**Hand-over note: compliant robotic hand**

I visited a small firm that builds humanoid arms to order, each for one research laboratory. They need a hand for them: three fingers and a thumb, compliant enough to close round things it hasn't measured and to survive bumps against tables and people. They expect to take about 20 a year.

What they want:
- Hold a bottle, can or tool of up to 1 kg in a full grasp, and press with 5 N at each fingertip.
- Close each finger on its own, to point or press a key. The thumb must swing from beside the palm to face the fingers.
- Close fully in 1.2 s or less.
- Let software set the grip force, and know at power-up how far each finger is closed, without a homing move.
- At most 220 mm from the wrist face to the fingertips, and a palm at most 110 mm wide without the thumb.
- Mass 800 g.

The arm has no room for any of the hand's works. Only one plug crosses the wrist: M8, six poles, to IEC 61076-2-104, on the foot's centre line and 23 mm in front of its back end. It brings 24 V at up to 1.5 A and an RS-485 pair. The stop button cuts the motor supply only.

The wrist takes a foot 27 mm wide. Two 3 mm pins enter its back end, 20.5 mm apart and 3 mm above the wrist face. A 4 mm cross pin lies 44 mm in front of that end and 6 mm above the face.

It works indoors, in dry laboratories. Their own technician wants to change a drive or a worn part with hand tools.

This is a premium product: function comes before cost, though not at any price. We are a precision machine shop. At this volume no production tooling pays, and one fitter builds each hand at the bench.

# The design

**1. What 5 N at a fingertip asks**

I make the finger links 40, 32 and 24 mm long and put the base pivots 104 mm above the wrist face, so the tips reach 200 mm. A tip presses 12 mm beyond its end joint. On a straight finger, 5 N then asks:
- base joint: 5 × 84 = 420 N mm
- middle joint: 5 × 44 = 220 N mm
- end joint: 5 × 12 = 60 N mm

The thumb has links of 40 and 24 mm, and its base joint needs 5 × 52 = 260 N mm.

**2. Five motors for twelve joints**

A motor at every joint loses on room and mass. A suitable gearmotor is 48 mm long, longer than any finger link, and eleven of them for the bending joints weigh 11 × 47.5 = 523 g. One motor for all the fingers is lightest, but can't press a key with one of them. So each digit gets one motor and one tendon, and a fifth motor swings the thumb. Together they weigh 221 g. When an inner link meets the object, the outer links close on, and the finger wraps by itself.

**3. Motors across the palm**

Each tendon drive is a cartridge 75 mm long: motor 48, housing 23.6, cap 2.4, sensor board 1. Four lie across the palm at 16.5 mm pitch and take 65.9 of the 66.7 mm between the frame's floor and ceiling. Their spools lie 26 mm from the middle, which is the finger pitch, so the index and ring tendons need one idler each. The middle tendon crosses over on two more. Upright motors would make the palm 8 mm taller, and four of them at the fingers' pitch would need 94 mm of the frame's inner 82.

**4. Grip force read from a spring**

Motor current is a poor gauge, since the gearhead loses about 35% of the torque. Sensors in the fingertips need leads across every joint. Instead, a torsion spring of 1.8 mm wire sits between motor and spool. At about 21 N mm a degree it winds up 17° at the rated 350 N mm. The motor's encoder and an absolute sensor on the spool give the twist, and so the pull.

A full closure takes about 26 mm of tendon. One turn of the 4.25 mm spool takes 26.7 mm, so an unloaded tendon's reading is unique at power-up.

**5. Pull and speed**

- Pull: 350 / 4.25 = 82 N.
- Motor: 350 / (231 × 0.65) = 2.33 N mm, against 2.5 continuous. That 7% rests on a guessed 65%, and the motors' heat in the closed palm must be measured.
- Speed: 90° in 1 s turns the spool 353°, or 59 rpm. The gearhead gives 60.

The tendon's lever falls from 7.35 mm at the base to 5.35 and 3.35. After friction and the return band I estimate these torques on a straight digit:

| Joint | Needs, N mm | Gives, N mm |
|---|---|---|
| Finger base | 420 | 460 |
| Finger middle | 220 | 290 |
| Finger end | 60 | 140 |
| Thumb base | 260 | 440 |
| Thumb end | 60 | 170 |

Both spool bearings sit in the cap, so the gearhead carries torque only.

**6. Pinned joints in soft-skinned fingers**

One-piece fingers with rubber hinges have fewer parts. But 82 N on a urethane hinge of 17 × 2 mm is 2.4 MPa, which squashes a rubber of about 8 MPa modulus by nearly a third. I use 4 mm stainless pins. Each is pressed through one pair of steel arms and turns in acetal, so steel never slides on steel. PTFE discs separate the moving faces.

The arms are cast into bones of hard urethane (60 Shore D), and soft pads (30 A) are cast on. In the digits the tendon, a 0.7 mm polyethylene cord, bends round knuckles, bushes and hardened pins.

One urethane strip down the back opens each digit. It replaces a spring at every joint, and its preload is set by cutting it short.

**7. A thumb that slips when knocked**

The thumb's tendon runs down the swing axis through a hollow journal, so swinging doesn't bend the thumb. A 13 mm gearmotor turns the carrier through 32 and 46 teeth. Its current limit holds it to 210 of its 300 N mm, so that it shouldn't slip its own clutch: 210 × 46/32 × 0.9 = 272 N mm. That holds about 3.5 N sideways, 78 mm from the axis.

A rigid drive would pass every knock to the gearhead. The gear is therefore clamped between two greased faces by one disc spring of 214 N. It slips at 2 × 0.08 × 214 × 8.65 = 296 N mm, or at 444 if friction is 0.12. Then 444 × 32/46 × 0.9 = 278 N mm reaches the gearhead, which is rated at 300; a second spring would double that. The nut stops on a spacer, which sets the spring's travel.

**8. Making 20 a year**

- Frame, plates, brackets, drive housings and thumb carrier: milled from 6061. Inside corners are rounded for the cutters.
- Roots and knuckles: milled acetal.
- Pins, hubs, spools, shaft and journal: turned stainless 303. Hubs and pinion are broached for the motors' flatted shafts.
- Joint arms and clutch washer: laser-cut 304, which needs no tool.
- Bones and their pads: cast urethane in small moulds, the pad in a second pour that bonds.
- Return bands: cut from 1 mm sheet, each to its digit's length.
- Swing gear: hobbed brass. Pinion: hobbed stainless 303. Torsion springs: coiled from spring steel wire. Gear lid: laser-cut 6061. Back cover and far-side cover: printed PA12; in 6061 the back cover would weigh 33 g more.
- Bought: gearmotors, bearings, needle rollers, disc spring, ceramic eyelets, magnets, connector.

**9. Wiring**

One control board lies under the back cover, with five current-limited bridges. The model shows it bare; its circuit is still to be laid out. Leads from motors and sensors plug in at its edges. No wire enters a finger. Motor and logic lines are separate, so angles stay known after a stop.

**10. Assembly and service**

1. Cast the links and pin the digits together.
2. Build the four cartridges on the bench, each with its tendon knotted in the spool.
3. Fit swing motor, eyelets and palm plate to the frame. Screw in the cartridges and close the hatch, which carries the middle tendon's two crossing idlers.
4. Fit the thumb module and gear lid, then the fingers.
5. Push the tendons through, knot them at the tips and screw the bands over the knots.
6. Fit wrist bracket, board, covers and palm pad.

With the back cover and board off and its tendon untied at the fingertip, a finger's cartridge comes out by two screws, reached through holes in the palm pad. The middle finger's also needs the hatch out, because its tendon runs over the idlers there.

**11. Check against the brief**

- **5 N at each fingertip:** to be tested. I estimate 5.1 N in the worst posture, a thin margin. In a pinch with bent joints, the end joint may hook over, so the tendon's levers must be matched to pinching.
- **1 kg grasp:** to be tested, after a sum of the friction that carries its 9.8 N.
- **Separate fingers, swinging thumb:** met; the thumb swings 100°.
- **Closing in 1.2 s:** met by calculation, 1.0 s at full speed, which leaves 0.2 s for starting and stopping.
- **Height 220 mm:** met, 200.
- **Palm 110 mm:** met, about 100 over the screw heads.
- **Mass 800 g:** missed. The estimate is 832 g; motors and frame are the largest shares. The frame must be milled thinner, and the saving worked out. If it falls short of 32 g plus the brakes, the buyer has to say whether the arm can carry the rest.
- **Supply 1.5 A:** met, 4 × 0.22 + 0.05 = 0.93 A for the motors and 0.05 A for the logic.
- **Wrist pins and plug:** met: foot 27 mm wide, pins 20.5 mm apart and 3 mm up, cross pin 44 mm forward and 6 mm up, socket 23 mm forward, with the RS-485 pair.
- **Force and closure known:** closure is met for each unloaded tendon at power-up, 26.2 mm in a turn of 26.7; stretch under load is yet to be measured. Force is met only after the motor's encoder has been zeroed with the tendon slack. Once a finger touches something, its single joint angles are not known.
- **Bumps:** to be tested. A closed finger yields through its spring and the thumb's swing slips, but a straight finger pushed backwards meets a hard stop, whose strength must be calculated. At the clutch's upper limit 278 N mm reaches a gearhead rated at 300. That is close for a guessed friction, and DIN 2093 lets so thin a spring press 25% harder, which brings 348. So each spring must be picked by its force, and the slip torque measured once it has bedded in. The swing's peak of 272 N mm is 8% under the calculated lower limit of 296 (274 with a spring 7.5% weak), and must be set lower still if a reading falls below it; the thumb then holds less than its 3.5 N sideways.
- **Dry rooms:** met, with no seals.
- **Service with hand tools:** met for the finger drives. The thumb's drive comes out only after the thumb module, which covers its screws. The swing motor goes in before the palm plate, and a way to change it has to be worked out. A worn pad is bonded, so it takes a new link with it. Pivot pins and bushes are press fits, and changing them by hand is to be tested.
- **Cost:** not costed; the buyer needs a price before release.

Holding on through a stop is missed: there are no brakes, so a stop may release the object. Each tendon motor needs a brake that closes when the stop cuts its supply, with a hand release to free a trapped finger. Its length, mass and current have to be worked out.

The thinner frame and the brakes are not in the model that follows, and both come before release.

design.py (build123d, millimetres) builds the pieces and their assembly, and ends with product, the parts list, where each made piece names the folder of its shop programs. Its other words: bodies: what moves as one, the first standing still; joins: how the copies of a body hold; joints: a tree, each at 0 in the pose drawn; couples: gears, screws, belts and cables; cables: drawn only; order: each copy with the way it comes from, and how far; show: about six seconds of the product at work; stands: false if it is held, hung or bolted down; mounted: what a wall, door or bench holds; slings: cloth or cord fast to two bodies; bends: pressed aside as the other moves; part_of: the larger machine; yearly: how many are made in a year; spec: the ratings, loads, sizes and flows of such a product; drives: what moves each axis; tools: tool points with their payload; tolerances: datums, sizes and fits that matter, by piece. Part 1 of 3:

FILE: design.py
import functools
import itertools
import math

from build123d import *


# ---------------------------------------------------------------- digits
# A digit's pieces have x across it, +y toward the pad and z along it, from the joint at their lower end.
FINGER_PITCH = 26
KNUCKLE_Z = 104  # base pivots of the fingers
BASE_L, MIDDLE_L, TIP_L = 40, 32, 24
FLEX = 90  # travel of each bending joint
POSE = {"index": 0, "middle": 3, "ring": 8, "thumb": 6}  # degrees at each joint of a resting digit
BONE_W, BACK, CREST, TIP_CREST = 17, 7.5, 11, 9
PAD_SEAT = 7  # the hard core ends here and the soft pad begins
PAD_R, BACK_R = 3, 1.5
TIP_BACK_R, TIP_NOSE, TIP_TOE, TIP_EDGE = 4, (0.4, 6), (18, 16), 3.5  # the blunt end: (y, radius) of its nose, (z, radius) of the arc up to the crest
TIP_PAD_T, TIP_PAD_END = 2.3, -3  # the pad wraps round the end as far as this y
TOUCH = (TIP_CREST, 12)  # where a fingertip presses
DRUM_R, DRUM_ROOM = 7, 7.3
BASE_START, MIDDLE_START, TIP_START = 7.3, 6.5, 5.5  # lower ends of the bones
LONG_LIP, SHORT_LIP = 6.5, 4.5  # a bone's back ends so far below the next pivot, and stops it at straight
STOP_REACH = {"base": BASE_START, "middle": LONG_LIP, "tip": SHORT_LIP}  # from each pivot to the end of its knuckle's flat back
STOP_LAND, STOP_RELIEF = 2, 20  # a stop bears near its outer edge only, where it can't wedge; the rest falls away by these degrees
STOP_EDGE = 1  # the band bends round this radius
PIVOT_D = 4
PRESS, RING_FIT, RING_PLAY = 0.02, 0.006, 0.01  # interference of pins; one ring of each bearing is pressed or bonded, the other slides
HEAD_D, HEAD_H, HEAD_KEY, PIVOT_SCREW_L = 8, 0.8, 2, 4
ARM_T, ARM_R, ARM_L, ARM_ROOM = 0.8, 5, 15, 5.4
ARM_KEYS, ARM_KEY_D = [(-2.3, 12.7), (2.3, 12.7)], 2.4  # urethane flows through these
INNER_ARM, OUTER_ARM = 5.6, 6.75  # inner faces of the arms
DISC_T, DISC_D, END_PLAY, SIDE_PLAY = 0.25, 9.8, 0.05, 0.15  # the side play is more than the bones could shrink
PIN_L = 2 * (OUTER_ARM + ARM_T + END_PLAY)
PIN_THREAD_L = PIVOT_SCREW_L + 1.5
# Every pin is pressed through one pair of arms and turns in acetal: in the root at a digit's base, in a bush at the outer joints
PIN_D, BASE_PIN_L, ROOT_BORE = PIVOT_D + PRESS / 2, 14, PIVOT_D + 0.05
BUSH_D, BUSH_FIT, BUSH_BORE, BUSH_L, BUSH_LEAD = 6, 0.03, PIVOT_D + 0.1, 2 * (INNER_ARM + ARM_T), 0.2  # pressing closes the bore by the fit
ROOT_W, ROOT_L, ROOT_LEAD, ROOT_NECK = 13, 14.3, 0.8, 2 * (INNER_ARM - DISC_T - SIDE_PLAY)
ROOT_SCREWS, ROOT_SEAT = [(-3.4, -7.6), (3.4, -7.6)], 4.3  # close under the pivot, so that the whole tail resists a push from the pad's side
KNUCKLE_W, TIP_KNUCKLE_W = 2 * (INNER_ARM - SIDE_PLAY), 2 * (OUTER_ARM - DISC_T - SIDE_PLAY)
TONGUE_W, TONGUE_H, TONGUE_L = 11, 5, 17.5
CROSS_PIN_Z, CROSS_PIN_D, CROSS_PIN_L, TONGUE_PLAY = 11, 3, 16, 0.1
# The tendon's lever falls from joint to joint: it rides on the root's drum, in the middle knuckle's groove, and on the last joint's bush.
# It bends round these and round hardened guide pins only, and runs straight through the liners
TENDON_D, SLOT_W, SLOT_FLOOR, GROOVE_R, GROOVE_FALL = 0.7, 2.2, 0.4, 5, 30
GUIDE_Y, GUIDE_Z, GUIDE_D = 2.9, 9.3, 2.5  # from the nearer pivot
GUIDE_L = {"Short guide pin": 2 * (INNER_ARM + ARM_T), "Guide pin": 15.8}
TENDON_Y = GUIDE_Y - (GUIDE_D + TENDON_D) / 2
LINER_D, LINER_BORE, LINER_START = 1.6, 0.9, 10.5
LINER_Y = GUIDE_Y - (GUIDE_D + LINER_BORE) / 2  # the wires that hold it in the mould just pass the guide pins
ANCHOR, ANCHOR_D, KNOT_D, KNOT_SEAT, KNOT_Z = (-1.8, 3.5), 0.9, 2.4, -3.8, 3  # the tendon's end knot lies in the tip knuckle's back, under the band
TAIL_GROOVE = -1.8  # the thumb's tendon passes the root's tail here
BAND_T, BAND_W, BAND_PATCH, BAND_EYE = 1, 3, 6.5, 5
BAND_SHORT = {"base": 3.6, "middle": 0.9, "tip": 0.2}  # the preload: over each joint the band is cut so much shorter than its screws stand apart on the resting digit
BAND_MODULUS, BAND_SECTION = 2.8, 3.7  # MPa in shear; mm2, the mean over necks and patches
BAND_ROOT, BAND_TIP, BAND_PAIR = -12, 15, 1.9  # its screws on root and tip, and half the spacing of a pair
BASE_PATCH, KNUCKLE_PATCH = -3, 0.5  # its patches, from their pivots
BAND_LIE = 5.5  # the band lies on a bone so far to each side of its screws
BAND_HOLE, BAND_PILOT, BAND_SCREW_L = 1.8, 1.3, 6.5

# ---------------------------------------------------------------- palm
PALM_HALF, PALM_BOTTOM, LOBE_BOTTOM = 43.5, 19, 13
FRAME_BACK, FRAME_LEDGE, FRAME_FRONT = -14.5, -9, 15
SHOULDER_Z, LEDGE_Z, COVER_TOP = 87.5, 88.5, 99.4
EAR_X, EAR_Z, EAR_GAP = 39.5, 102, 14.2
SADDLE_W, SADDLE_Z = 9, 103.3
WALL, FLOOR_Z, CEILING_Z = 2.5, 23, KNUCKLE_Z - ROOT_L
RIB_Y, RIB_TOP, BROW_Y, BROW_Z = 1.6, KNUCKLE_Z - ARM_ROOM, 6.5, 92.7
FRONT_FLOOR, FRONT_CEILING = 24, 88
SERVICE_WINDOW, LEAD_NOTCH = ((-9.5, 7.5), (33, 79.5)), ((-4.5, 4.5), (2 * FRAME_BACK, 3))
LOBE_X = -31
COVER_Y, COVER_HALF, COVER_WALL, COVER_R, COVER_EDGE = -34, 26.5, 1.5, 4, 3
COVER_CROWN, COVER_NOSE = (26, COVER_Y, 40), (34.5, -31.5, 6)  # away from the thumb the face curves softly out to a steep side: (x, y, radius)
COVER_SLOPE = [(-9.8, COVER_TOP), (-14, 95.5), (COVER_Y, 85.5)]
COVER_BEVEL = [(COVER_Y, 30), (-15.5, LOBE_BOTTOM)]
COVER_LIP = (36.5, 96)  # its shoulders slope in to the lip
WINDOW_X, WINDOW_Z = (18.5, 31), (29, 43.5)
VENT_X, VENT_Z, VENT_D = (-18, 0, 18), 21.8, 2
TOP_SCREWS, TOP_SEAT = [(-17.5, 92.2), (17.5, 92.2)], -15
BAND_ROOM_Y = FRAME_LEDGE - 1.4
LOBE_SCREW, LOBE_SEAT = (-38.5, 17.7), -17.5
HEEL_SCREW, HEEL_SEAT = (29, 21.3), -22.3
SIDE_Y, SIDE_Z, SIDE_R = (-14.5, 12.5), (27, 85.5), 10
SIDE_PLATE_T, SIDE_COVER_T, SIDE_SEAT = 3.5, 8.5, 2.5
SIDE_HOLLOW = (SIDE_Y[0] + 5, SIDE_Y[1] - 5), (SIDE_Z[0] + 4, SIDE_Z[1] - 4)
SIDE_PLATE_EDGE, SIDE_PLATE_WALL = 1.2, 1.2
SLITS, SLIT_T = [(33, 39.5), (45.5, 67), (73, 78)], 1.6
SIDE_SCREWS = [(y, z) for y in (-12.5, 10.5) for z in (42.5, 70)]
PLATE_T, PALM_PAD_T = 2, 2
PLATE_Y = FRAME_FRONT + PLATE_T
PLATE_SCREWS = [(-37, 89.4), (-13, 90), (13, 90), (37, 89.4), (32, 21.7), (-2, 21.7)]
WRIST_HALF, WRIST_EAR, WRIST_BACK = 13.5, 6.5, -23
WRIST_NOSE, WRIST_NOSE_R, WRIST_FRONT = (21, 6), 6, FRAME_FRONT - 1
WRIST_CHANNEL, NOTCH_Y, NOTCH_Z = 4, -15, 12.5
WRIST_SCREWS = [(x, y) for x in (-9.5, 9.5) for y in (-8, 10)]
WRIST_DOWELS, WRIST_SEAT = [(-10.8, 1), (10.8, 1)], 13
DOWEL_SLOT, DOWEL_DEPTH = (2.6, 2.02), 3.5  # one dowel locates the bracket, and the other clocks it in this slot
SOCKET_Y, SOCKET_Z, SOCKET_ROOM = 0, 12.5, 15  # room for a socket spanner
LEAD_ROOM, LEAD_ROOM_Z = ((-5, 5), (-14, SOCKET_Y + 5)), SOCKET_Z + 3.5

# ---------------------------------------------------------------- tendon drives
# A drive's pieces have z along the motor, from its face, and +y toward the palm.
DRIVE_Y, DRIVE_Z, DRIVE_PITCH, DRIVE_X = -7, 31.5, 16.5, 7.5
DRIVES = {"index": (3, -1), "middle": (0, 1), "ring": (2, 1), "thumb": (1, -1)}  # place in the column, and the side of its spool
MOTOR_D, MOTOR_L, MOTOR_PCD, MOTOR_SHAFT_L = 16, 48, 10, 6.5
SHAFT_D, SHAFT_FLAT, FLAT_Z, PILOT_D = 3, 1, 2.5, 6
GROOVE_Z = FINGER_PITCH - DRIVE_X
SPOOL_R, SPOOL_D, SPOOL_W, SPOOL_GROOVE, SPOOL_PLAY = 4.25, 9.7, 4.1, 2.4, 0.1  # a whole stroke takes less than one turn, so its sensor reads it without doubt
SPOOL_BEARING = (6, 10, 3)  # MR106, one on each side of the drum and both in the cap: the gearhead gives torque only
CAP_SEAT = SPOOL_BEARING[1] + 0.02  # retaining compound fills the gap, and holds both outer rings against the tendon's side pull
BEARING_Z = (GROOVE_Z - (SPOOL_W + SPOOL_PLAY) / 2 - SPOOL_BEARING[2], GROOVE_Z + (SPOOL_W + SPOOL_PLAY) / 2)
SPOOL_KNOT, MAGNET_D, MAGNET_T = 2.4, 4, 2
KNOT_FLOOR = SPOOL_KNOT + TENDON_D / 2 - SPOOL_R
ANCHOR_SLANT, ANCHOR_L = 7, 5.6  # the tendon comes out of the drum beside a flange, so its dead turn and its working turn lie in one layer
HOUSING_W, HOUSING_L, HOUSING_BORE, HOUSING_WALL = 16.4, BEARING_Z[1] + SPOOL_BEARING[2], 14, 2
FOOT_W, FOOT_SCREWS = 12, [(0, 3.5), (0, 12.5)]
CAP_T, CAP_SCREWS = 2.4, [(-6.2, 6.2), (6.2, -6.2)]
WIRE_D, COIL_R, COIL_PITCH, SPRING_Z, SPRING_ANGLE = 1.8, 5.7, 2, 10, 810  # degrees from leg to leg
LEG_R, LEG_L, LEG_RISE, LEG_Z, LEG_SLOT, FORK_GAP = 2.4, 3.5, 0.2, 2.2, 2, WIRE_D + 0.05  # each leg crosses the axis in a fork, which turns it by a pure couple
ELBOW = math.degrees(math.asin(LEG_R / (COIL_R - LEG_R)))
COIL_TURNS = (SPRING_ANGLE - 2 * ELBOW) / 360
HUB_SLOT, SPOOL_SLOT = [(SPRING_Z + side * LEG_Z - LEG_SLOT / 2, SPRING_Z + side * LEG_Z + LEG_SLOT / 2) for side in (-1, 1)]
FORK_D, HUB_D, HUB_BODY, HUB_SET, HUB_PLAY = 6, 9, (3.6, 6.6), (2, 3), 0.02
TENDON_WINDOW, KEY_WINDOW = ((2, 10.5), (GROOVE_Z - 2.1, GROOVE_Z + 2.1)), ((-2.6, 2.6), (3.2, GROOVE_Z + 2.2))
WINDOW_END, CAP_SLOT = -4.2, ((-2.5, 5.8), (GROOVE_Z - 1.5, GROOVE_Z + 1.5))
SENSOR_W, SENSOR_T, SENSOR_ROOM, SENSOR_STEP = 16, 1, 11, 0.8
IDLER_R, IDLER_D, IDLER_EDGE, IDLER_GROOVE, IDLER_FLARE = 4.3, 10, 1.3, 1, 0.7
AXLE_D, IDLER_BORE, IDLER_W, AXLE_L = 3, 6.5, 6, 12  # needle bearing HK0306 on a hardened dowel
IDLER_SLOT, IDLER_ROOM = IDLER_W / 2 + 0.15, IDLER_D / 2 + 0.3  # each idler is shrouded more closely than the tendon is thick, so a slack one stays on
IDLER_Y = 6.6
TENDON_PLANE = IDLER_Y + IDLER_R
CROSS_IDLERS = [(FINGER_PITCH - IDLER_R, 44), (IDLER_R, 44 + 2 * IDLER_R)]  # they bring the middle tendon to the middle
HATCH_X, HATCH_Z, HATCH_PLAY, HATCH_SCREWS = (-4.5, 30.5), (38.3, 58), 0.1, [(-0.5, 42), (26.5, 54.3)]  # they come out with this hatch, to be threaded
HATCH_SEATS, HATCH_Y, BOSS_Y = [((-4.9, 3), (34, 45.3)), ((23, 35), (51, 58.3))], PLATE_Y - 1.5, FRAME_FRONT - 4
LUG_Y, LUG_REACH = PLATE_Y - AXLE_L, (-4.5, 7.5)
STANDOFF, STANDOFF_L = (-5.8, 4.5), 10
BOARD_W, BOARD_H, BOARD_T, BOARD_Z = 60, 60, 1.6, 56.5
BOARD_Y = DRIVE_Y - HOUSING_W / 2 - STANDOFF_L
EYELET_D, EYELET_BORE, EYELET_L, EYELET_FLANGE, EYELET_RIM = 3, 2, 5.2, 4, 0.8  # where a tendon passes a wall
EYELET_HOLE, EYELET_Y = EYELET_D + 0.05, 9

# ---------------------------------------------------------------- thumb swing
SWING_X, SWING_Y, THUMB_Z, SWING_R, SWING = -FINGER_PITCH, 26, 36, 26, 100
THUMB_ROOM_X = SWING_X - SWING_R + TIP_L + 1  # the palm pad ends here, clear of the curled thumb's tip
CARRIER_W, CARRIER_R, CARRIER_TOP = 17.2, 10, 6.8
CARRIER_IDLER, KEEPER, KEEPER_D = (-1, IDLER_R - SWING_R), (5.3, -8.1), 2
FORK_FLOOR, ROOT_ROOM = -ARM_ROOM, -ROOT_L - 1.1  # the root rests on this floor, as a finger's does on the frame
TUNNEL_END = ROOT_ROOM + 0.5
EAR_HOLE, EAR_SEAT = PIVOT_D + 0.3, PIN_L / 2 - 0.2  # the pin and its heads turn clear of the ears, which catch them in an overload
SHAFT_PIN_Y, SHAFT_PIN_D, SHAFT_PIN_L, SHAFT_TOP = -8.1, 2, 16, -6.1  # a spring pin through carrier and shaft: 75 N a side when the clutch slips
SWING_BEARING, SHAFT_BEARING = (4, 8, 3), (6, 10, 3)  # MF84 above the carrier, MF106 below it
FLANGE_W, FLANGE_T, BOSS_H, SWING_PLAY, COLLAR_W = 0.6, 0.6, 0.4, 0.1, 0.6
THRUST_WASHER = (9.5, 14, 1)  # lies round the upper bearing's flange, and takes the tendon's pull from the carrier straight to the bracket
DECK_Z = THUMB_Z - CARRIER_R - BOSS_H - FLANGE_T
JAW_Z, JAW_TOP, JAW_R = THUMB_Z + CARRIER_TOP + THRUST_WASHER[2], 59, 6
JAW_IDLER = (SWING_Y - IDLER_R, 52)
JAW_PAD_X, JAW_PAD_REACH = (-23, -8), 7
SPINE_X, SPINE_Y = (-15.6, -8), 32
BRACKET_SCREWS, BRACKET_DOWEL = [(-11.9, 30), (-11.9, 36)], (-10.5, 21.5)
BRACKET_SEAT = 27
MODULE, PINION_TEETH, GEAR_TEETH, BACKLASH = 0.5, 32, 46, 0.06
GEAR_Z, GEAR_W, GEAR_ROOF, GEAR_ROOM, PINION_ROOM, CASE_WALL = 19.1, 3, 22.4, 12.3, 8.8, 0.9
MESH = MODULE * (PINION_TEETH + GEAR_TEETH) / 2
PINION_X = -33.8
PINION_Y = SWING_Y - math.sqrt(MESH**2 - (SWING_X - PINION_X) ** 2)
SWING_MOTOR_D, SWING_MOTOR_L, SWING_MOTOR_PCD, SWING_MOTOR_Z = 13, 44, 9.5, 26
# The gear slips on its shaft when the thumb is knocked. One disc spring presses with 214 N on two greased faces of 8.65 mean radius:
# 0.44 N m at a friction of 0.12, which brings the gearhead less than its rating, and 0.3 N m at 0.08, still over the drive's peak.
# The nut is tightened against a spacer, which sets its travel, and the spring works on the flat of its curve: 0.05 of bedding takes off 3% of its force.
CLUTCH_D, CLUTCH_AF, CLUTCH_T, CLUTCH_WEB, CLUTCH_PLAY = 16, 11, 0.8, 1, 0.03
CLUTCH_FLANGE, CLUTCH_RECESS, CLUTCH_GAP = 18.6, 19, 0.15  # the hub's steps stand back from washer and spring by this gap
DISC_SPRING, SPRING_CONE, SPRING_TRAVEL, SPRING_COUNT = (9.2, 18, 0.45), 0.6, 0.45, 1  # DIN 2093 C 18
STACK_BAND = 0.02  # plus or minus, on the shaft's step, the gear's web and the spacer, so that the nut never presses the spring flat
NUT_D, NUT_PITCH, NUT_AF, NUT_T, NUT_RELIEF = 8, 0.5, 10, 2, (7.3, 0.75)
WEB_Z = GEAR_W - CLUTCH_T - CLUTCH_WEB
WASHER_Z = WEB_Z - CLUTCH_T
NUT_SEAT = WASHER_Z - SPRING_COUNT * DISC_SPRING[2] - SPRING_CONE + SPRING_TRAVEL
HUB_FACE = WASHER_Z + CLUTCH_GAP
SPACER = (NUT_D + 0.1, 9, HUB_FACE - NUT_SEAT)  # bore, rim and length
SHAFT_END, MAGNET_SEAT = NUT_SEAT - NUT_T, MAGNET_T + 0.3
SWING_SENSOR_D, SWING_SENSOR_T, LEAD_X, LEAD_DEPTH = 8, 3, (-35.6, -32.4), 2.5
SET_D, PINION_HUB_D, PINION_HUB_L, PINION_SET_Z = 3, 9, 3.8, -1.6
SWING_SHAFT_L, LID_BEARING = SWING_MOTOR_Z - LOBE_BOTTOM, (3, 6, 2)  # 673, which carries the shaft's end beyond the pinion
JOURNAL_D, JOURNAL_L, JOURNAL_BORE, GLUE_GAP = SWING_BEARING[0] - 0.02, 6, LINER_D - 0.1, 0.04
MOTOR_RECESS = (PINION_X - 6.7, PINION_X + 6.7), (PINION_Y - 4, PINION_Y + 4)
CARRIER_END = -SWING_R - 7
LID_T, LID_GAP = 2, 0.3
LID_NOTCH = (SWING_X + GEAR_ROOM, 0), (0, WRIST_NOSE[0] + WRIST_NOSE_R + 1)  # the lid comes off past the wrist bracket
LID_Z = LOBE_BOTTOM + LID_T
LID_SCREWS = [(-40, -4), (-22.5, 9.5), (-11, 33.5)]


# ---------------------------------------------------------------- features
def across(axis, at):
    """The plane square to an axis; its sketches are in (y, z), (x, z) or (x, y)."""
    return {"x": Plane.YZ.offset(at), "y": Plane.XZ.offset(-at), "z": Plane.XY.offset(at)}[axis]


def prism(axis, sketch, span, mode=Mode.ADD):
    way = {"x": (1, 0, 0), "y": (0, 1, 0), "z": (0, 0, 1)}[axis]
    extrude(across(axis, min(span)) * sketch, abs(span[1] - span[0]), dir=way, mode=mode)


def oblong(u, v, r=0):
    with BuildSketch() as sketch:
        with Locations((sum(u) / 2, sum(v) / 2)):
            Rectangle(abs(u[1] - u[0]), abs(v[1] - v[0]))
        if r:
            fillet(sketch.vertices(), r)
    return sketch.sketch


def outline(*corners):
    """A polygon; a third number rounds that corner."""
    with BuildSketch() as sketch:
        with BuildLine():
            Polyline(*[c[:2] for c in corners], close=True)
        make_face()
        for u, v, r in (c for c in corners if len(c) > 2):
            fillet(sketch.vertices().sort_by_distance((u, v, 0))[0], r)
    return sketch.sketch


def discs(spots, d):
    with BuildSketch() as sketch:
        with Locations(*spots):
            Circle(d / 2)
    return sketch.sketch


def pocket(axis, u, v, span, r=0):
    prism(axis, oblong(u, v, r), span, Mode.SUBTRACT)


def bore(axis, spots, d, span, lead=0):
    """Holes from the first of span to the second, with a 45 degree lead-in or countersink at the first."""
    prism(axis, discs(spots, d), span, Mode.SUBTRACT)
    if lead:
        inward = math.copysign(lead, span[1] - span[0])
        for spot in spots:
            loft([across(axis, span[0]) * discs([spot], d + 2 * lead), across(axis, span[0] + inward) * discs([spot], d)], mode=Mode.SUBTRACT)


def turned(*corners):
    """Revolves an outline of (radius, z) about z."""
    revolve(Plane.XZ * outline(*corners), Axis.Z)


def both(half):
    return (-half, half)


def side_edges(part, half):
    return [e for e in part.edges() if all(abs(abs(v.X) - half) < 1e-4 for v in e.vertices()) and abs(abs(e.center().X) - half) < 1e-4]


ORIGIN = [(0, 0)]


# ---------------------------------------------------------------- bones and pads
BONES = {"base": (BASE_L, BASE_START, LONG_LIP), "middle": (MIDDLE_L, MIDDLE_START, SHORT_LIP), "thumb": (BASE_L, BASE_START, SHORT_LIP)}


def arm_places(length):
    """Two inner arms reach down to a bone's own pivot, two outer ones up to the next."""
    inner = [Pos(x, 0, 0) for x in (INNER_ARM, -INNER_ARM - ARM_T)]
    outer = [Pos(x, 0, length) * Rot(0, 180, 0) for x in (OUTER_ARM + ARM_T, -OUTER_ARM)]
    return [place * Location(Plane.YZ) for place in inner + outer]


def arm_names(kind):
    """The middle bone's inner arms hold a bush; all others hold a pin."""
    return ["Bushed arm" if kind == "middle" else "Joint arm"] * 2 + ["Joint arm"] * 2


def bone_arms(kind):
    shapes = {"Joint arm": make_joint_arm(), "Bushed arm": make_bushed_arm()}
    return [place * shapes[name] for name, place in zip(arm_names(kind), arm_places(BONES[kind][0]))]


def guide_places(length):
    """Each guide pin is pressed through a pair of arms, and holds them at their distance while the bone is cast."""
    return {name: Pos(-GUIDE_L[name] / 2, GUIDE_Y, z) * Location(Plane.YZ) for name, z in zip(GUIDE_L, (GUIDE_Z, length - GUIDE_Z))}


LINER = Pos(0, LINER_Y, LINER_START)


def liner_length(kind):
    return BONES[kind][0] - 2 * LINER_START


@functools.cache
def phalanx(kind):
    """The skin of a long bone with its pad."""
    length, start, lip = BONES[kind]
    rise, fall, end = start + 8, max(length - 20.5, start + 8), length - DRUM_R
    heel, toe = 9, 20 if length == BASE_L else 14  # radii of the pad's two ends
    with BuildPart() as skin:
        prism("x", outline((-2 * CREST, rise - heel), (CREST, rise - heel, heel - 0.01), (CREST, fall + toe, toe - 0.01), (-2 * CREST, fall + toe)), both(BONE_W / 2))
        fillet([e for e in side_edges(skin, BONE_W / 2) if e.center().Y > 1 - 2 * CREST], PAD_R)
        prism("x", outline((2 * CREST, start), (2 * CREST, end), (0, end), (0, length - lip), (-BACK, length - lip), (-BACK, start)), both(BONE_W), Mode.INTERSECT)
        prism("z", outline((-BONE_W / 2, -BACK, BACK_R), (BONE_W / 2, -BACK, BACK_R), (BONE_W / 2, 2 * CREST), (-BONE_W / 2, 2 * CREST)), (0, length), Mode.INTERSECT)
        bore("x", [(0, length)], 2 * DRUM_ROOM, both(BONE_W))
    return skin.part


def long_bone(kind):
    length, start, _ = BONES[kind]
    skin, arms = phalanx(kind), bone_arms(kind)
    with BuildPart() as bone:
        add(skin)
        pocket("x", (PAD_SEAT, 2 * CREST), (0, length), both(BONE_W))
        if kind == "thumb":
            for side in (-1, 1):
                bore("x", ORIGIN, 2 * CARRIER_R + 0.6, (side * (INNER_ARM + ARM_T), side * BONE_W))  # room for the carrier's ears
        add(arms, mode=Mode.SUBTRACT)
        # guide pins, liner and the tendon's way between them
        add([place * rod(GUIDE_D, GUIDE_L[name]) for name, place in guide_places(length).items()], mode=Mode.SUBTRACT)
        for ends in ((0, GUIDE_Z), (length - GUIDE_Z, length)):
            pocket("z", both(SLOT_W / 2), (SLOT_FLOOR, CREST), ends)
        bore("z", [(0, LINER_Y)], LINER_D, (LINER_START, length - LINER_START))
        bore("z", [(0, LINER_Y)], LINER_BORE, (0, length))
        bore("y", [(x, length / 2) for x in both(BAND_PAIR)], BAND_PILOT, (-BACK, BAND_SCREW_L - BACK - 0.4))
    return bone.part


def make_base_bone():
    return long_bone("base")


def make_middle_bone():
    return long_bone("middle")


def make_thumb_bone():
    return long_bone("thumb")


def long_pad(kind):
    skin = phalanx(kind)
    with BuildPart() as pad:
        add(skin)
        pocket("x", (-2 * BACK, PAD_SEAT), (0, BASE_L), both(BONE_W))
        pocket("y", both(SLOT_W / 2), (0, LINER_START), (0, 2 * CREST), 1.05)  # the tendon of the bent digit
    return pad.part


def make_base_pad():
    return long_pad("base")


def make_middle_pad():
    return long_pad("middle")


def tip_outline():
    (nose, nose_r), (toe, toe_r) = TIP_NOSE, TIP_TOE
    return outline((-BACK, 0), (TIP_CREST, 0), (TIP_CREST, toe, toe_r), (nose, TIP_L, nose_r), (-BACK, TIP_L, TIP_BACK_R))


@functools.cache
def fingertip():
    """The skin of the tip with its pad."""
    lip = -ARM_ROOM
    with BuildPart() as skin:
        prism("x", tip_outline(), both(BONE_W / 2))
        fillet([e for e in side_edges(skin, BONE_W / 2) if e.center().Z > 1], TIP_EDGE)
        prism("x", outline((-CREST, TIP_START - 1.5), (lip, TIP_START - 1.5), (lip, TIP_START), (6, TIP_START), (CREST, TIP_START + 6), (CREST, 2 * TIP_L), (-CREST, 2 * TIP_L)),
              both(BONE_W), Mode.INTERSECT)
        heel = skin.faces().sort_by_distance((0, TIP_CREST, TIP_START))[0]
        fillet(heel.edges().sort_by(Axis.Y)[1:], PAD_R)
    return skin.part


def tip_core():
    """All that lies under the tip's pad, which wraps round its end."""
    seat, end = (TIP_CREST - TIP_PAD_T, 10), (-1, TIP_L - TIP_PAD_T)
    with BuildSketch() as core:
        with BuildLine():
            Polyline(end, (TIP_PAD_END, end[1]), (TIP_PAD_END, 3 * TIP_L), (-4 * BACK, 3 * TIP_L), (-4 * BACK, -TIP_L), (seat[0], -TIP_L), seat)
            TangentArc(seat, end, tangent=(0, 1))
        make_face()
    return core.sketch


def tongue(play=0):
    top, end = TONGUE_H + play, TONGUE_L + play
    return outline((-top, 0), (top, 0), (top, 12), (1, end), (-top, end))


def make_tip_bone():
    skin = fingertip()
    with BuildPart() as bone:
        add(skin)
        prism("x", tip_core(), both(BONE_W), Mode.INTERSECT)
        prism("x", tongue(TONGUE_PLAY), both(TONGUE_W / 2 + TONGUE_PLAY), Mode.SUBTRACT)
        bore("x", [(0, CROSS_PIN_Z)], CROSS_PIN_D, both(BONE_W))
        bore("y", [(0, BAND_TIP)], BAND_PILOT, (-BACK, 0))
    return bone.part


def make_tip_pad():
    skin = fingertip()
    with BuildPart() as pad:
        add(skin)
        prism("x", tip_core(), both(BONE_W), Mode.SUBTRACT)
    return pad.part


def arm_outline():
    with BuildSketch() as flat:
        add(outline((-ARM_R, 0), (ARM_R, 0), (ARM_R, ARM_L, 1.5), (-ARM_R, ARM_L, 1.5)))
        Circle(ARM_R)
    return flat.sketch


def steel_arm(eye):
    with BuildPart() as arm:
        prism("z", arm_outline(), (0, ARM_T))
        bore("z", ORIGIN, eye, (0, ARM_T))
        bore("z", [(GUIDE_Y, GUIDE_Z)], GUIDE_D - PRESS, (0, ARM_T))
        bore("z", ARM_KEYS, ARM_KEY_D, (0, ARM_T))
    return arm.part


def make_joint_arm():
    return steel_arm(PIVOT_D)


def make_bushed_arm():
    return steel_arm(BUSH_D)


# ---------------------------------------------------------------- knuckles, pivots and bands
def stop_block(reach):
    """The flat back of a knuckle, whose end the neighbouring bone meets at straight."""
    inner = BACK - STOP_LAND
    return outline((0, 0), (-BACK, 0), (-BACK, reach, STOP_EDGE), (-inner, reach), (0, reach - math.copysign(inner, reach) * math.tan(math.radians(STOP_RELIEF))))


def make_root():
    half, neck = ROOT_W / 2, ROOT_NECK / 2
    with BuildPart() as root:
        prism("x", discs(ORIGIN, 2 * DRUM_R), both(half))
        prism("x", stop_block(BASE_START), both(half))
        prism("y", outline((-half, 0), (-half, ROOT_LEAD - ROOT_L), (ROOT_LEAD - half, -ROOT_L), (half - ROOT_LEAD, -ROOT_L), (half, ROOT_LEAD - ROOT_L), (half, 0)), (-BACK, 0))
        for side in (-1, 1):  # the arms swing in these recesses
            prism("x", outline((-ARM_ROOM, -ARM_ROOM, ARM_ROOM), (BASE_L, -ARM_ROOM), (BASE_L, BASE_L), (-ARM_ROOM, BASE_L)), (side * neck, side * ROOT_W), Mode.SUBTRACT)
        pocket("x", (0, CREST), (-ROOT_L, -ARM_ROOM), both(ROOT_W))  # this face rests on the frame and takes the tendon's pull
        pocket("x", (0, 3.1), (-ROOT_L, 1.5 - ARM_ROOM), both(ROOT_W), 1.52)
        bore("x", ORIGIN, ROOT_BORE, (neck, -ROOT_W), 0.3)
        pocket("y", both(SLOT_W / 2), (-2 * ROOT_L, BAND_ROOT + SLOT_W / 2), (TAIL_GROOVE, 0), 1.05)
        bore("y", ROOT_SCREWS, 2.2, (-BACK, 0))
        bore("y", ROOT_SCREWS, 4, (-BACK, -ROOT_SEAT))
        bore("y", [(0, BAND_ROOT)], BAND_PILOT, (-BACK, 0))
    return root.part


def make_middle_knuckle():
    """Its flat lies on the end of the middle bone, and the bush ties it to that bone's arms."""
    fall = math.radians(GROOVE_FALL)
    top, foot = GROOVE_R / math.cos(fall), GROOVE_R / math.sin(fall)
    with BuildPart() as knuckle:
        prism("x", discs(ORIGIN, 2 * DRUM_R), both(KNUCKLE_W / 2))
        prism("x", stop_block(-LONG_LIP), both(KNUCKLE_W / 2))
        prism("x", oblong((-BACK, 0), (0, MIDDLE_START)), both(KNUCKLE_W / 2))
        pocket("x", both(CREST), (MIDDLE_START, CREST), both(KNUCKLE_W))
        bore("x", ORIGIN, BUSH_D, (KNUCKLE_W / 2, -KNUCKLE_W), 0.3)
        prism("x", outline((0, -foot), (top, 0, GROOVE_R), (0, foot), (CREST, foot), (CREST, -foot)), both(SLOT_W / 2), Mode.SUBTRACT)  # the tendon's groove
    return knuckle.part


def make_tip_knuckle():
    """Its tongue is pinned in the tip bone. Its slot bares the bush, round which the tendon runs to its knot."""
    floor, anchor = ANCHOR
    with BuildPart() as knuckle:
        prism("x", discs(ORIGIN, 2 * DRUM_R), both(TIP_KNUCKLE_W / 2))
        prism("x", stop_block(-SHORT_LIP), both(TIP_KNUCKLE_W / 2))
        prism("x", oblong((-BACK, 0), (0, TIP_START - 1.5)), both(TIP_KNUCKLE_W / 2))
        prism("x", outline((-CREST, TIP_START - 1.5), (-TONGUE_H, TIP_START - 1.5), (-TONGUE_H, TIP_START), (CREST, TIP_START), (CREST, CREST), (-CREST, CREST)), both(BONE_W), Mode.SUBTRACT)
        prism("x", tongue(), both(TONGUE_W / 2))
        bore("x", ORIGIN, BUSH_D, (TIP_KNUCKLE_W / 2, -BONE_W), 0.3)
        bore("x", [(0, CROSS_PIN_Z)], CROSS_PIN_D, (TONGUE_W / 2, -BONE_W), 0.3)
        pocket("y", both(SLOT_W / 2), (-BASE_L, anchor + SLOT_W / 2), (floor, CREST), 1.05)
        bore("y", [(0, anchor)], ANCHOR_D, (-BACK, floor))
        bore("y", [(0, KNOT_Z)], KNOT_D, (-BACK, KNOT_SEAT))
        bore("y", [(0, BAND_TIP)], BAND_PILOT, (-BACK, BAND_SCREW_L - BACK - 0.4))
    return knuckle.part


def hexagon(across_flats):
    with BuildSketch() as sketch:
        RegularPolygon(across_flats / 2, 6, major_radius=False)
    return sketch.sketch


def make_pivot_pin():
    """Pressed through a pair of arms. A key in its head holds it while its screw is tightened."""
    r = PIN_D / 2
    with BuildPart() as pin:
        turned((0, -HEAD_H), (HEAD_D / 2 - 0.3, -HEAD_H), (HEAD_D / 2, 0.3 - HEAD_H), (HEAD_D / 2, 0), (r, 0), (r, PIN_L - 0.3), (r - 0.3, PIN_L), (0, PIN_L))
        bore("z", ORIGIN, 2.5, (PIN_L, PIN_L - PIN_THREAD_L))
        prism("z", hexagon(HEAD_KEY), (-HEAD_H, HEAD_KEY - HEAD_H), Mode.SUBTRACT)
    return pin.part


def make_base_pin():
    """Pressed through both arms; it turns in the root."""
    with BuildPart() as pin:
        Cylinder(PIN_D / 2, BASE_PIN_L, align=(Align.CENTER, Align.CENTER, Align.MIN))
        chamfer(pin.edges().filter_by(GeomType.CIRCLE), 0.3)
    return pin.part


def make_pivot_bush():
    """Pressed through a knuckle, and at the middle joint through the inner arms too, so that no steel slides on the pin."""
    with BuildPart() as bush:
        Cylinder((BUSH_D + BUSH_FIT) / 2, BUSH_L, align=(Align.CENTER, Align.CENTER, Align.MIN))
        chamfer(bush.edges().filter_by(GeomType.CIRCLE), BUSH_LEAD)
        bore("z", ORIGIN, BUSH_BORE, (BUSH_L, 0), 0.3)
    return bush.part


def lengths(digit):
    return (BASE_L, TIP_L) if digit == "thumb" else (BASE_L, MIDDLE_L, TIP_L)


def link_names(digit):
    return ("base", "tip") if digit == "thumb" else ("base", "middle", "tip")


def pivots(digit):
    """Along the straight digit, from its base."""
    return [0, *itertools.accumulate(lengths(digit)[:-1])]


def band_eyes(digit):
    at = pivots(digit)
    return [BAND_ROOT, *[(low + high) / 2 for low, high in zip(at, at[1:])], at[-1] + BAND_TIP]


def band_span(digit, k):
    """Along a joint, from its pivot: where the knuckle's edge begins to round off, and the screws of the bone that the band lifts off from."""
    return STOP_REACH[link_names(digit)[k]] - STOP_EDGE, lengths(digit)[max(k - 1, 0)] / 2


def band_way(digit):
    """Along the back of the resting digit: the places of its screws, and the band's bends as (place, degrees toward the pad)."""
    angle, back, eyes = math.radians(POSE[digit]), BACK + BAND_T / 2, band_eyes(digit)
    bends, screws, longer = [], eyes[:1], 0
    for k, pivot in enumerate(pivots(digit)):
        edge, screw = band_span(digit, k)
        rise, foot = edge * math.sin(angle) - back * (1 - math.cos(angle)), screw - BAND_LIE
        reach = foot + back * math.sin(angle) - edge * math.cos(angle)
        ramp, lift = math.hypot(rise, reach), math.degrees(math.atan2(rise, reach))
        start, turns = (pivot + longer - foot, (-lift, POSE[digit] + lift)) if k else (edge, (POSE[digit] + lift, -lift))
        bends += zip((start, start + ramp), turns)
        longer += edge + ramp - foot
        screws.append(eyes[k + 1] + longer)
    return screws, bends if angle else []


def band_cut(digit):
    """Where its eyes are cut. The tip's lies on its screw, and each lower one falls short of its own by the stretch of all spans above it."""
    short = [BAND_SHORT[link] for link in link_names(digit)]
    return [screw + sum(short[k:]) for k, screw in enumerate(band_way(digit)[0])]


def band_outline(digit):
    """One strip with a patch on each knuckle and an eye on each link.
    Under the heads of a long bone's two screws it has short slots, whose ends stop it once it is taut."""
    screws, (first, *pairs, last) = band_way(digit)[0], band_cut(digit)
    patches = [BASE_PATCH] + [screw + length / 2 + KNUCKLE_PATCH for screw, length in zip(screws[1:-1], lengths(digit))]
    with BuildSketch() as flat:
        add(oblong(both(BAND_W / 2), (first, last)))
        add(oblong(both(BAND_EYE / 2), (-ROOT_L, BASE_PATCH), 1))  # the tab
        add(discs([(0, v) for v in patches], BAND_PATCH))
        add(discs([(0, last)], BAND_EYE))
        add(discs([(0, first), (0, last)], BAND_HOLE), mode=Mode.SUBTRACT)
        for screw, stop in zip(screws[1:], pairs):
            with Locations((0, (screw + stop) / 2)):
                RectangleRounded(2 * BAND_PAIR + BAND_EYE, stop - screw + BAND_EYE, BAND_EYE / 2)
                with GridLocations(2 * BAND_PAIR, 0, 2, 1):
                    SlotCenterToCenter(stop - screw, BAND_HOLE, rotation=90, mode=Mode.SUBTRACT)
    return flat.sketch


def make_band(digit):
    """The spring that opens a digit, drawn at its free length: the root's eye falls short of its screw, and the tab is drawn into that screw.
    It is screwed to the tip and the bones, and pulled by the tab until the slots stop it and the root's eye takes its screw; then the tab is cut off."""
    flat, bends, radius = band_outline(digit), band_way(digit)[1], STOP_EDGE + BAND_T / 2
    place, start, straights, arcs = Pos(0, -BACK - BAND_T / 2, 0), -BASE_L, [], []
    for at, turn in [*bends, (3 * BASE_L, 0)]:
        half, side = math.radians(abs(turn)) * radius / 2, math.copysign(radius, turn)
        with BuildSketch() as straight:
            add(flat)
            add(oblong(both(BONE_W), (start, at - half)), mode=Mode.INTERSECT)
        straights.append(place * (across("y", 0) * straight.sketch))
        centre = place * Pos(0, side, at - half)
        arcs.append((place * Pos(0, 0, at - half) * oblong(both(BAND_W / 2), both(BAND_T / 2)), Axis(centre.position, (-side, 0, 0)), abs(turn)))
        place, start = centre * Rot(-turn, 0, 0) * Pos(0, -side, -at - half), at + half
    with BuildPart() as strip:
        for straight in straights:
            extrude(straight, BAND_T / 2, both=True)
        for arc in arcs[:-1]:
            revolve(*arc)
    return strip.part


# ---------------------------------------------------------------- frame and covers
FINGER_X = [-FINGER_PITCH, 0, FINGER_PITCH]
LOBE = [(-PALM_HALF, FRAME_BACK), (LOBE_X, FRAME_BACK), (LOBE_X, -3, 4), (-19.5, 7.5, 4), (-19.5, FRAME_FRONT), (-PALM_HALF, FRAME_FRONT, 5)]


def palm_outline(shoulders):
    """The palm seen from its back, with the lobe over the swing gears, and these corners of its sloping shoulders on each side."""
    return outline((-PALM_HALF, LOBE_BOTTOM, 1.5), (LOBE_X, LOBE_BOTTOM, 1.5), (LOBE_X + 2, PALM_BOTTOM, 3), (PALM_HALF, PALM_BOTTOM, 10),
                   *shoulders, *[(-x, *rest) for x, *rest in shoulders[::-1]])


def make_frame():
    """A ring, open to back and palm, with the knuckle ears on top."""
    inner, deep = PALM_HALF - WALL, (FRAME_BACK, FRAME_FRONT)
    slope = math.radians(38)
    with BuildPart() as frame:
        prism("y", palm_outline([(PALM_HALF, SHOULDER_Z, 6), (EAR_X, EAR_Z, 6), (EAR_X, KNUCKLE_Z + 8.5, 6)]), deep)
        with BuildSketch(Plane.YZ):
            with BuildLine():
                crown = CenterArc((0, KNUCKLE_Z), DRUM_R, math.degrees(slope), 180 - math.degrees(slope))
                Polyline(crown @ 1, (-DRUM_R, COVER_TOP), (FRAME_LEDGE, COVER_TOP), (FRAME_LEDGE, LEDGE_Z), (FRAME_BACK, LEDGE_Z), (FRAME_BACK, PALM_BOTTOM),
                         (FRAME_FRONT, PALM_BOTTOM), (FRAME_FRONT, BROW_Z), (12.5, 99.3), crown @ 0)
            make_face()
        extrude(amount=PALM_HALF, both=True, mode=Mode.INTERSECT)
        pocket("z", (-2 * PALM_HALF, LOBE_X), (0, 2 * FRAME_FRONT), (LID_Z, DECK_Z))
        prism("z", outline(*LOBE), (LID_Z, DECK_Z))
        # finger seats and the saddles between them
        for x in FINGER_X:
            pocket("y", (x - EAR_GAP / 2, x + EAR_GAP / 2), (RIB_TOP, 2 * KNUCKLE_Z), deep)
            pocket("y", (x - ROOT_W / 2 - 0.05, x + ROOT_W / 2 + 0.05), (FRONT_CEILING, 2 * KNUCKLE_Z), (FRAME_BACK, 0))
            pocket("y", (x - BONE_W / 2 - 0.4, x + BONE_W / 2 + 0.4), (BROW_Z, 2 * KNUCKLE_Z), (BROW_Y, FRAME_FRONT), 3.1)  # the bent finger lies here
            bore("y", [(x + u, KNUCKLE_Z + v) for u, v in ROOT_SCREWS], 2, (0, 5.4))
            bore("z", [(x, EYELET_Y)], EYELET_HOLE, (BROW_Z, FRONT_CEILING - 1))
        for x in both(FINGER_PITCH / 2):
            pocket("y", (x - SADDLE_W / 2, x + SADDLE_W / 2), (SADDLE_Z, 2 * KNUCKLE_Z), deep, SADDLE_W / 2 - 0.1)
        # rooms for the drives and the tendons
        pocket("y", both(inner), (FLOOR_Z, CEILING_Z), (FRAME_BACK, RIB_Y), 3.1)
        prism("y", outline((-inner, SWING_MOTOR_Z, 2.1), (-22, SWING_MOTOR_Z), (-18, FRONT_FLOOR, 4), (inner, FRONT_FLOOR, 4.1), (inner, FRONT_CEILING, 6), (-inner, FRONT_CEILING, 6)),
              (RIB_Y, FRAME_FRONT), Mode.SUBTRACT)
        pocket("x", *SERVICE_WINDOW, both(PALM_HALF), 5)  # service windows under the side covers
        pocket("z", *LEAD_NOTCH, (PALM_BOTTOM, FLOOR_Z + 1), 2.5)  # way of the wrist leads
        # swing drive
        bore("z", [(PINION_X, PINION_Y)], 2 * PINION_ROOM, (LID_Z, GEAR_ROOF))
        bore("z", [(SWING_X, SWING_Y)], 2 * GEAR_ROOM, (LID_Z, GEAR_ROOF))
        bore("z", [(PINION_X, PINION_Y)], PILOT_D, (GEAR_ROOF, SWING_MOTOR_Z + 1))
        bore("z", swing_motor_screws(), 1.7, (GEAR_ROOF, SWING_MOTOR_Z + 1))
        pocket("z", *MOTOR_RECESS, (GEAR_ROOF, SWING_MOTOR_Z - 2), 3.5)  # heads of the motor's screws
        bore("z", LID_SCREWS[:2], 2, (LID_Z, LID_Z + 5.6))
        pocket("z", LEAD_X, (FRAME_BACK, PINION_Y), (LID_Z, LID_Z + LEAD_DEPTH))  # way of the swing sensor's lead
        pocket("z", LEAD_X, (2 * FRAME_BACK, FRAME_BACK + LEAD_DEPTH), (LID_Z, FLOOR_Z + 1), 1.55)
        # tapped holes and dowel holes
        bore("y", TOP_SCREWS, 2, (FRAME_LEDGE, FRAME_LEDGE + 6))
        bore("y", [LOBE_SCREW, HEEL_SCREW], 2, (FRAME_BACK, FRAME_BACK + 6.5))
        bore("y", PLATE_SCREWS, 2, (FRAME_FRONT, FRAME_FRONT - 5.6))
        bore("y", [BRACKET_DOWEL], 2, (FRAME_FRONT, FRAME_FRONT - 3), 0.3)
        for side in (-1, 1):
            bore("x", SIDE_SCREWS, 2, (side * PALM_HALF, side * (inner - 0.5)))
        bore("z", WRIST_SCREWS, 3, (PALM_BOTTOM, FRONT_FLOOR + 1))
        bore("z", WRIST_DOWELS, 2, (PALM_BOTTOM, PALM_BOTTOM + 3), 0.3)
    return frame.part


def swing_motor_screws():
    return [(PINION_X + x, PINION_Y) for x in both(SWING_MOTOR_PCD / 2)]


def cover_room(plan, side):
    """A hollow of the back cover, with all its corners rounded."""
    with BuildPart() as room:
        prism("z", outline(*plan), (0, KNUCKLE_Z))
        prism("x", outline(*side), both(2 * PALM_HALF), Mode.INTERSECT)
        fillet([e for e in room.edges() if e.center().Y < -0.01], 3.1)
    return room.part

def vent_places():
    """On the lower bevel, with z square to it and pointing in."""
    (y0, z0), (y1, z1) = COVER_BEVEL
    return [Plane((x, y0 + (VENT_Z - z0) * (y1 - y0) / (z1 - z0), VENT_Z), z_dir=(0, z0 - z1, y1 - y0)) for x in VENT_X]


def make_back_cover():
    (crown_x, _, _), (nose_x, nose_y, _), (lip_x, lip_z), top = COVER_CROWN, COVER_NOSE, COVER_LIP, COVER_SLOPE[2][1]
    flare, steep = (PALM_HALF - COVER_HALF) / (FRAME_BACK - 1 - COVER_Y), (PALM_HALF - nose_x) / (FRAME_BACK - 0.5 - nose_y)
    drop = (COVER_BEVEL[0][1] - COVER_BEVEL[1][1]) / (COVER_BEVEL[1][0] - COVER_Y)
    pitch = (COVER_SLOPE[1][1] - top) / (COVER_SLOPE[1][0] - COVER_Y)
    floor, half, low, high, roof = COVER_Y + COVER_WALL, COVER_HALF - 0.6, COVER_BEVEL[0][1] + 0.7, top - 1, CEILING_Z - 0.2
    wide, corner = PALM_HALF - 1.7, (nose_x - 1.2, nose_y + 1.3)
    plan = [(-half, floor), (crown_x - 3, floor), corner, (wide, corner[1] + (wide - corner[0]) / steep), (wide, 0), (-wide, 0), (-wide, floor + (wide - half) / flare)]
    side = lambda z: [(floor, low), (floor + (low - z) / drop, z), (0, z), (0, roof), (floor + (roof - high) / pitch, roof), (floor, high)]
    rooms = [cover_room(plan, side(FLOOR_Z + 0.2)), cover_room([(-22, floor), (22, floor), (22, 0), (-22, 0)], side(PALM_BOTTOM + 1.3))]
    shoulders = [(PALM_HALF, SHOULDER_Z, 6), (lip_x, lip_z, 4), (lip_x, KNUCKLE_Z)]
    with BuildPart() as cover:
        prism("z", outline((-COVER_HALF, COVER_Y, COVER_R), COVER_CROWN, COVER_NOSE, (nose_x - nose_y * steep, 0), (COVER_Y * flare - COVER_HALF, 0)), (-KNUCKLE_Z, 2 * KNUCKLE_Z))
        prism("x", outline((0, top - COVER_Y * pitch), (COVER_Y - 1, top - pitch), (COVER_Y - 1, COVER_BEVEL[0][1] + drop), (0, COVER_BEVEL[0][1] + COVER_Y * drop)), both(2 * PALM_HALF), Mode.INTERSECT)
        fillet([e for face in cover.faces() if abs(face.normal_at().Z) > 0.1 for e in face.edges() if e.center().Y < -0.01], COVER_EDGE)
        prism("x", outline((0, COVER_TOP), COVER_SLOPE[0], COVER_SLOPE[1], (COVER_SLOPE[1][0], COVER_SLOPE[1][1] - 3), (0, COVER_SLOPE[1][1] - 3)), both(PALM_HALF))  # the lip over the knuckles
        prism("y", palm_outline(shoulders), (COVER_Y - 1, FRAME_LEDGE), Mode.INTERSECT)
        pocket("x", (FRAME_BACK, 0), (0, LEDGE_Z), both(2 * PALM_HALF))
        add(rooms, mode=Mode.SUBTRACT)
        pocket("y", WINDOW_X, WINDOW_Z, (COVER_Y, FRAME_BACK), 1.6)
        with Locations(*vent_places()):
            Cylinder(VENT_D / 2, 4 * COVER_WALL, mode=Mode.SUBTRACT)
        for x in FINGER_X:  # room for the screws that hold the bands
            pocket("y", (x - 3.1, x + 3.1), (SHOULDER_Z - 4, KNUCKLE_Z + BAND_ROOT + 2.3), (FRAME_LEDGE, BAND_ROOM_Y), 3.05)
        for spots, seat in ((TOP_SCREWS, TOP_SEAT), ([LOBE_SCREW], LOBE_SEAT), ([HEEL_SCREW], HEEL_SEAT)):
            bore("y", spots, 2.2, (COVER_Y, 0))
            bore("y", spots, 4.2, (COVER_Y, seat))
    return cover.part


def side_shell(thick, edge, wall, hole):
    """An oval lid on x = 0, hollow toward the frame, with four screw seats cut into its rim."""
    with BuildPart() as shell:
        prism("x", oblong(SIDE_Y, SIDE_Z, SIDE_R), (0, thick))
        fillet(shell.faces().sort_by(Axis.X)[-1].edges(), edge)
        pocket("x", *SIDE_HOLLOW, (0, thick - wall), 6)
        bore("x", SIDE_SCREWS, hole, (0, thick))
        bore("x", SIDE_SCREWS, 4.6, (SIDE_SEAT, thick))
    return shell.part


def make_side_plate():
    shell = side_shell(SIDE_PLATE_T, SIDE_PLATE_EDGE, SIDE_PLATE_WALL, 2.2)
    with BuildPart() as plate:
        add(mirror(shell, Plane.YZ, mode=Mode.PRIVATE))
        for z in SLITS:  # the slit along its back edge
            pocket("x", (2 * SIDE_Y[0], 0), z, (0, -SLIT_T))
    return plate.part


def make_side_cover():
    return side_shell(SIDE_COVER_T, 5, 1.6, 2.5)


def foot_screws():
    return [(side * (DRIVE_X + v), DRIVE_Z + k * DRIVE_PITCH) for k, side in DRIVES.values() for _, v in FOOT_SCREWS]


def hatch_outline(play=0):
    return oblong((HATCH_X[0] - play, HATCH_X[1] + play), (HATCH_Z[0] - play, HATCH_Z[1] + play), 3 + play)


def jaw_window():
    """The thumb's tendon leaves the palm here, onto the idler in the bracket."""
    return (SWING_X - IDLER_SLOT, SWING_X + IDLER_SLOT), (JAW_IDLER[1] - IDLER_ROOM, JAW_IDLER[1] + IDLER_ROOM)


def make_palm_plate():
    """Carries the four drives, the hatch and the thumb."""
    half = PALM_HALF - 0.5
    with BuildPart() as plate:
        prism("y", outline((-half, DECK_Z + 0.8, 2), (SPINE_X[1] + 0.8, DECK_Z + 0.8, 2.1), (SPINE_X[1] + 0.8, PALM_BOTTOM, 1), (half, PALM_BOTTOM, 10),
                           (half, BROW_Z, 8), (-half, BROW_Z, 8)), (FRAME_FRONT, PLATE_Y))
        prism("y", hatch_outline(HATCH_PLAY), (FRAME_FRONT, PLATE_Y), Mode.SUBTRACT)
        for x, z in [(SPINE_X, (26.6, 39.3)), *HATCH_SEATS]:
            prism("y", oblong(x, z, 1.5), (BOSS_Y, HATCH_Y))
        pocket("y", *jaw_window(), (BOSS_Y, PLATE_Y), 2.05)
        bore("y", BRACKET_SCREWS, 2.5, (PLATE_Y, BOSS_Y))
        bore("y", HATCH_SCREWS, 2, (PLATE_Y, BOSS_Y))
        bore("y", PLATE_SCREWS + foot_screws(), 2.2, (PLATE_Y, BOSS_Y), 1.14)
    return plate.part


def lug_slots():
    """For each cross idler, (x, y) of its slot, which is shut on the side where the tendon runs along the palm."""
    deep = (TENDON_PLANE - IDLER_SLOT, TENDON_PLANE + IDLER_SLOT)
    return [((x - side * IDLER_D, x + side * IDLER_ROOM), deep) for (x, _), side in zip(CROSS_IDLERS, (1, -1))]


def make_hatch():
    """Lies flush in the palm plate, with a lug round each cross idler."""
    with BuildPart() as hatch:
        prism("y", hatch_outline(), (HATCH_Y, PLATE_Y))
        for (x, z), side, slot in zip(CROSS_IDLERS, (1, -1), lug_slots()):
            prism("y", oblong([x + side * reach for reach in LUG_REACH], (z - IDLER_R, z + IDLER_R), 1.5), (LUG_Y, HATCH_Y))
            pocket("z", *slot, HATCH_Z, 2.05)
        bore("y", CROSS_IDLERS, AXLE_D - PRESS, (PLATE_Y, LUG_Y), 0.3)
        bore("y", HATCH_SCREWS, 2.2, (PLATE_Y, HATCH_Y), 1.14)
    return hatch.part


def palm_pad_outline():
    """It leaves the hatch and the thumb's way free, and its holes let a key reach the screws of the finger drives."""
    left, right, top, (low, high) = SPINE_X[1] + 2, HATCH_X[1] + 0.5, JAW_TOP + PALM_PAD_T + 0.5, (HATCH_Z[0] - 0.5, HATCH_Z[1] + 0.5)
    with BuildSketch() as pad:
        add(outline((THUMB_ROOM_X, top, 3), (left, top, 1.4), (left, high, 1.4), (right, high, 3), (right, low, 3), (left, low, 3), (left, 25.5, 3), (40, 25.5, 6), (40, 85.5, 6),
                    (THUMB_ROOM_X, 85.5, 3)))
        add(discs(foot_screws(), 5), mode=Mode.SUBTRACT)
    return pad.sketch


def make_palm_pad():
    with BuildPart() as pad:
        prism("z", palm_pad_outline(), (0, PALM_PAD_T))
    return pad.part


def make_wrist_bracket():
    gap = WRIST_HALF - WRIST_EAR
    nose_y, nose_z = WRIST_NOSE
    with BuildPart() as bracket:
        prism("x", outline((WRIST_BACK, 0), (nose_y + WRIST_NOSE_R, 0, WRIST_NOSE_R - 0.5), (nose_y + WRIST_NOSE_R, 2 * nose_z, WRIST_NOSE_R - 0.5), (WRIST_FRONT, 2 * nose_z, 3.1),
                           (WRIST_FRONT, PALM_BOTTOM), (-17, PALM_BOTTOM), (-19, 14.5), (WRIST_BACK, 9.5)), both(WRIST_HALF))
        pocket("z", both(gap), both(3 * BASE_L), (0, WRIST_CHANNEL))
        pocket("z", both(gap), (2 * WRIST_BACK, NOTCH_Y), (0, NOTCH_Z), 2.1)
        pocket("z", both(gap), (WRIST_FRONT, 3 * BASE_L), (0, PALM_BOTTOM), 3.1)
        bore("y", [(x, 3) for x in both(WRIST_HALF - WRIST_EAR / 2)], 3, (WRIST_BACK, WRIST_BACK + 8), 0.3)
        bore("x", [WRIST_NOSE], 4, (WRIST_HALF, -WRIST_HALF), 0.3)
        # screws, dowels and the socket's seat
        bore("z", WRIST_SCREWS, 3.4, (0, PALM_BOTTOM))
        bore("z", WRIST_SCREWS, 6, (0, WRIST_SEAT))
        bore("z", WRIST_DOWELS[:1], 2, (PALM_BOTTOM, PALM_BOTTOM - DOWEL_DEPTH), 0.3)
        with BuildSketch(Plane.XY.offset(PALM_BOTTOM)):
            with Locations(WRIST_DOWELS[1]):
                SlotOverall(*DOWEL_SLOT)
        extrude(amount=-DOWEL_DEPTH, mode=Mode.SUBTRACT)
        chamfer(bracket.edges(Select.LAST).group_by(Axis.Z)[-1], 0.3)
        bore("z", [(0, SOCKET_Y)], SOCKET_ROOM, (0, SOCKET_Z))
        bore("z", [(0, SOCKET_Y)], 8, (SOCKET_Z, PALM_BOTTOM))
        pocket("z", *LEAD_ROOM, (LEAD_ROOM_Z, PALM_BOTTOM), 3.1)
    return bracket.part


# ---------------------------------------------------------------- tendon drives
def idler_room():
    """(y, z) of the tunnel through a housing's foot."""
    y = IDLER_Y - DRIVE_Y
    return (y - IDLER_ROOM, y + IDLER_ROOM), (GROOVE_Z - IDLER_SLOT, GROOVE_Z + IDLER_SLOT)


def foot_length(with_idler):
    """The thumb's drive has no idler, and its foot ends short of the swing motor."""
    return HOUSING_L if with_idler else GROOVE_Z - IDLER_SLOT
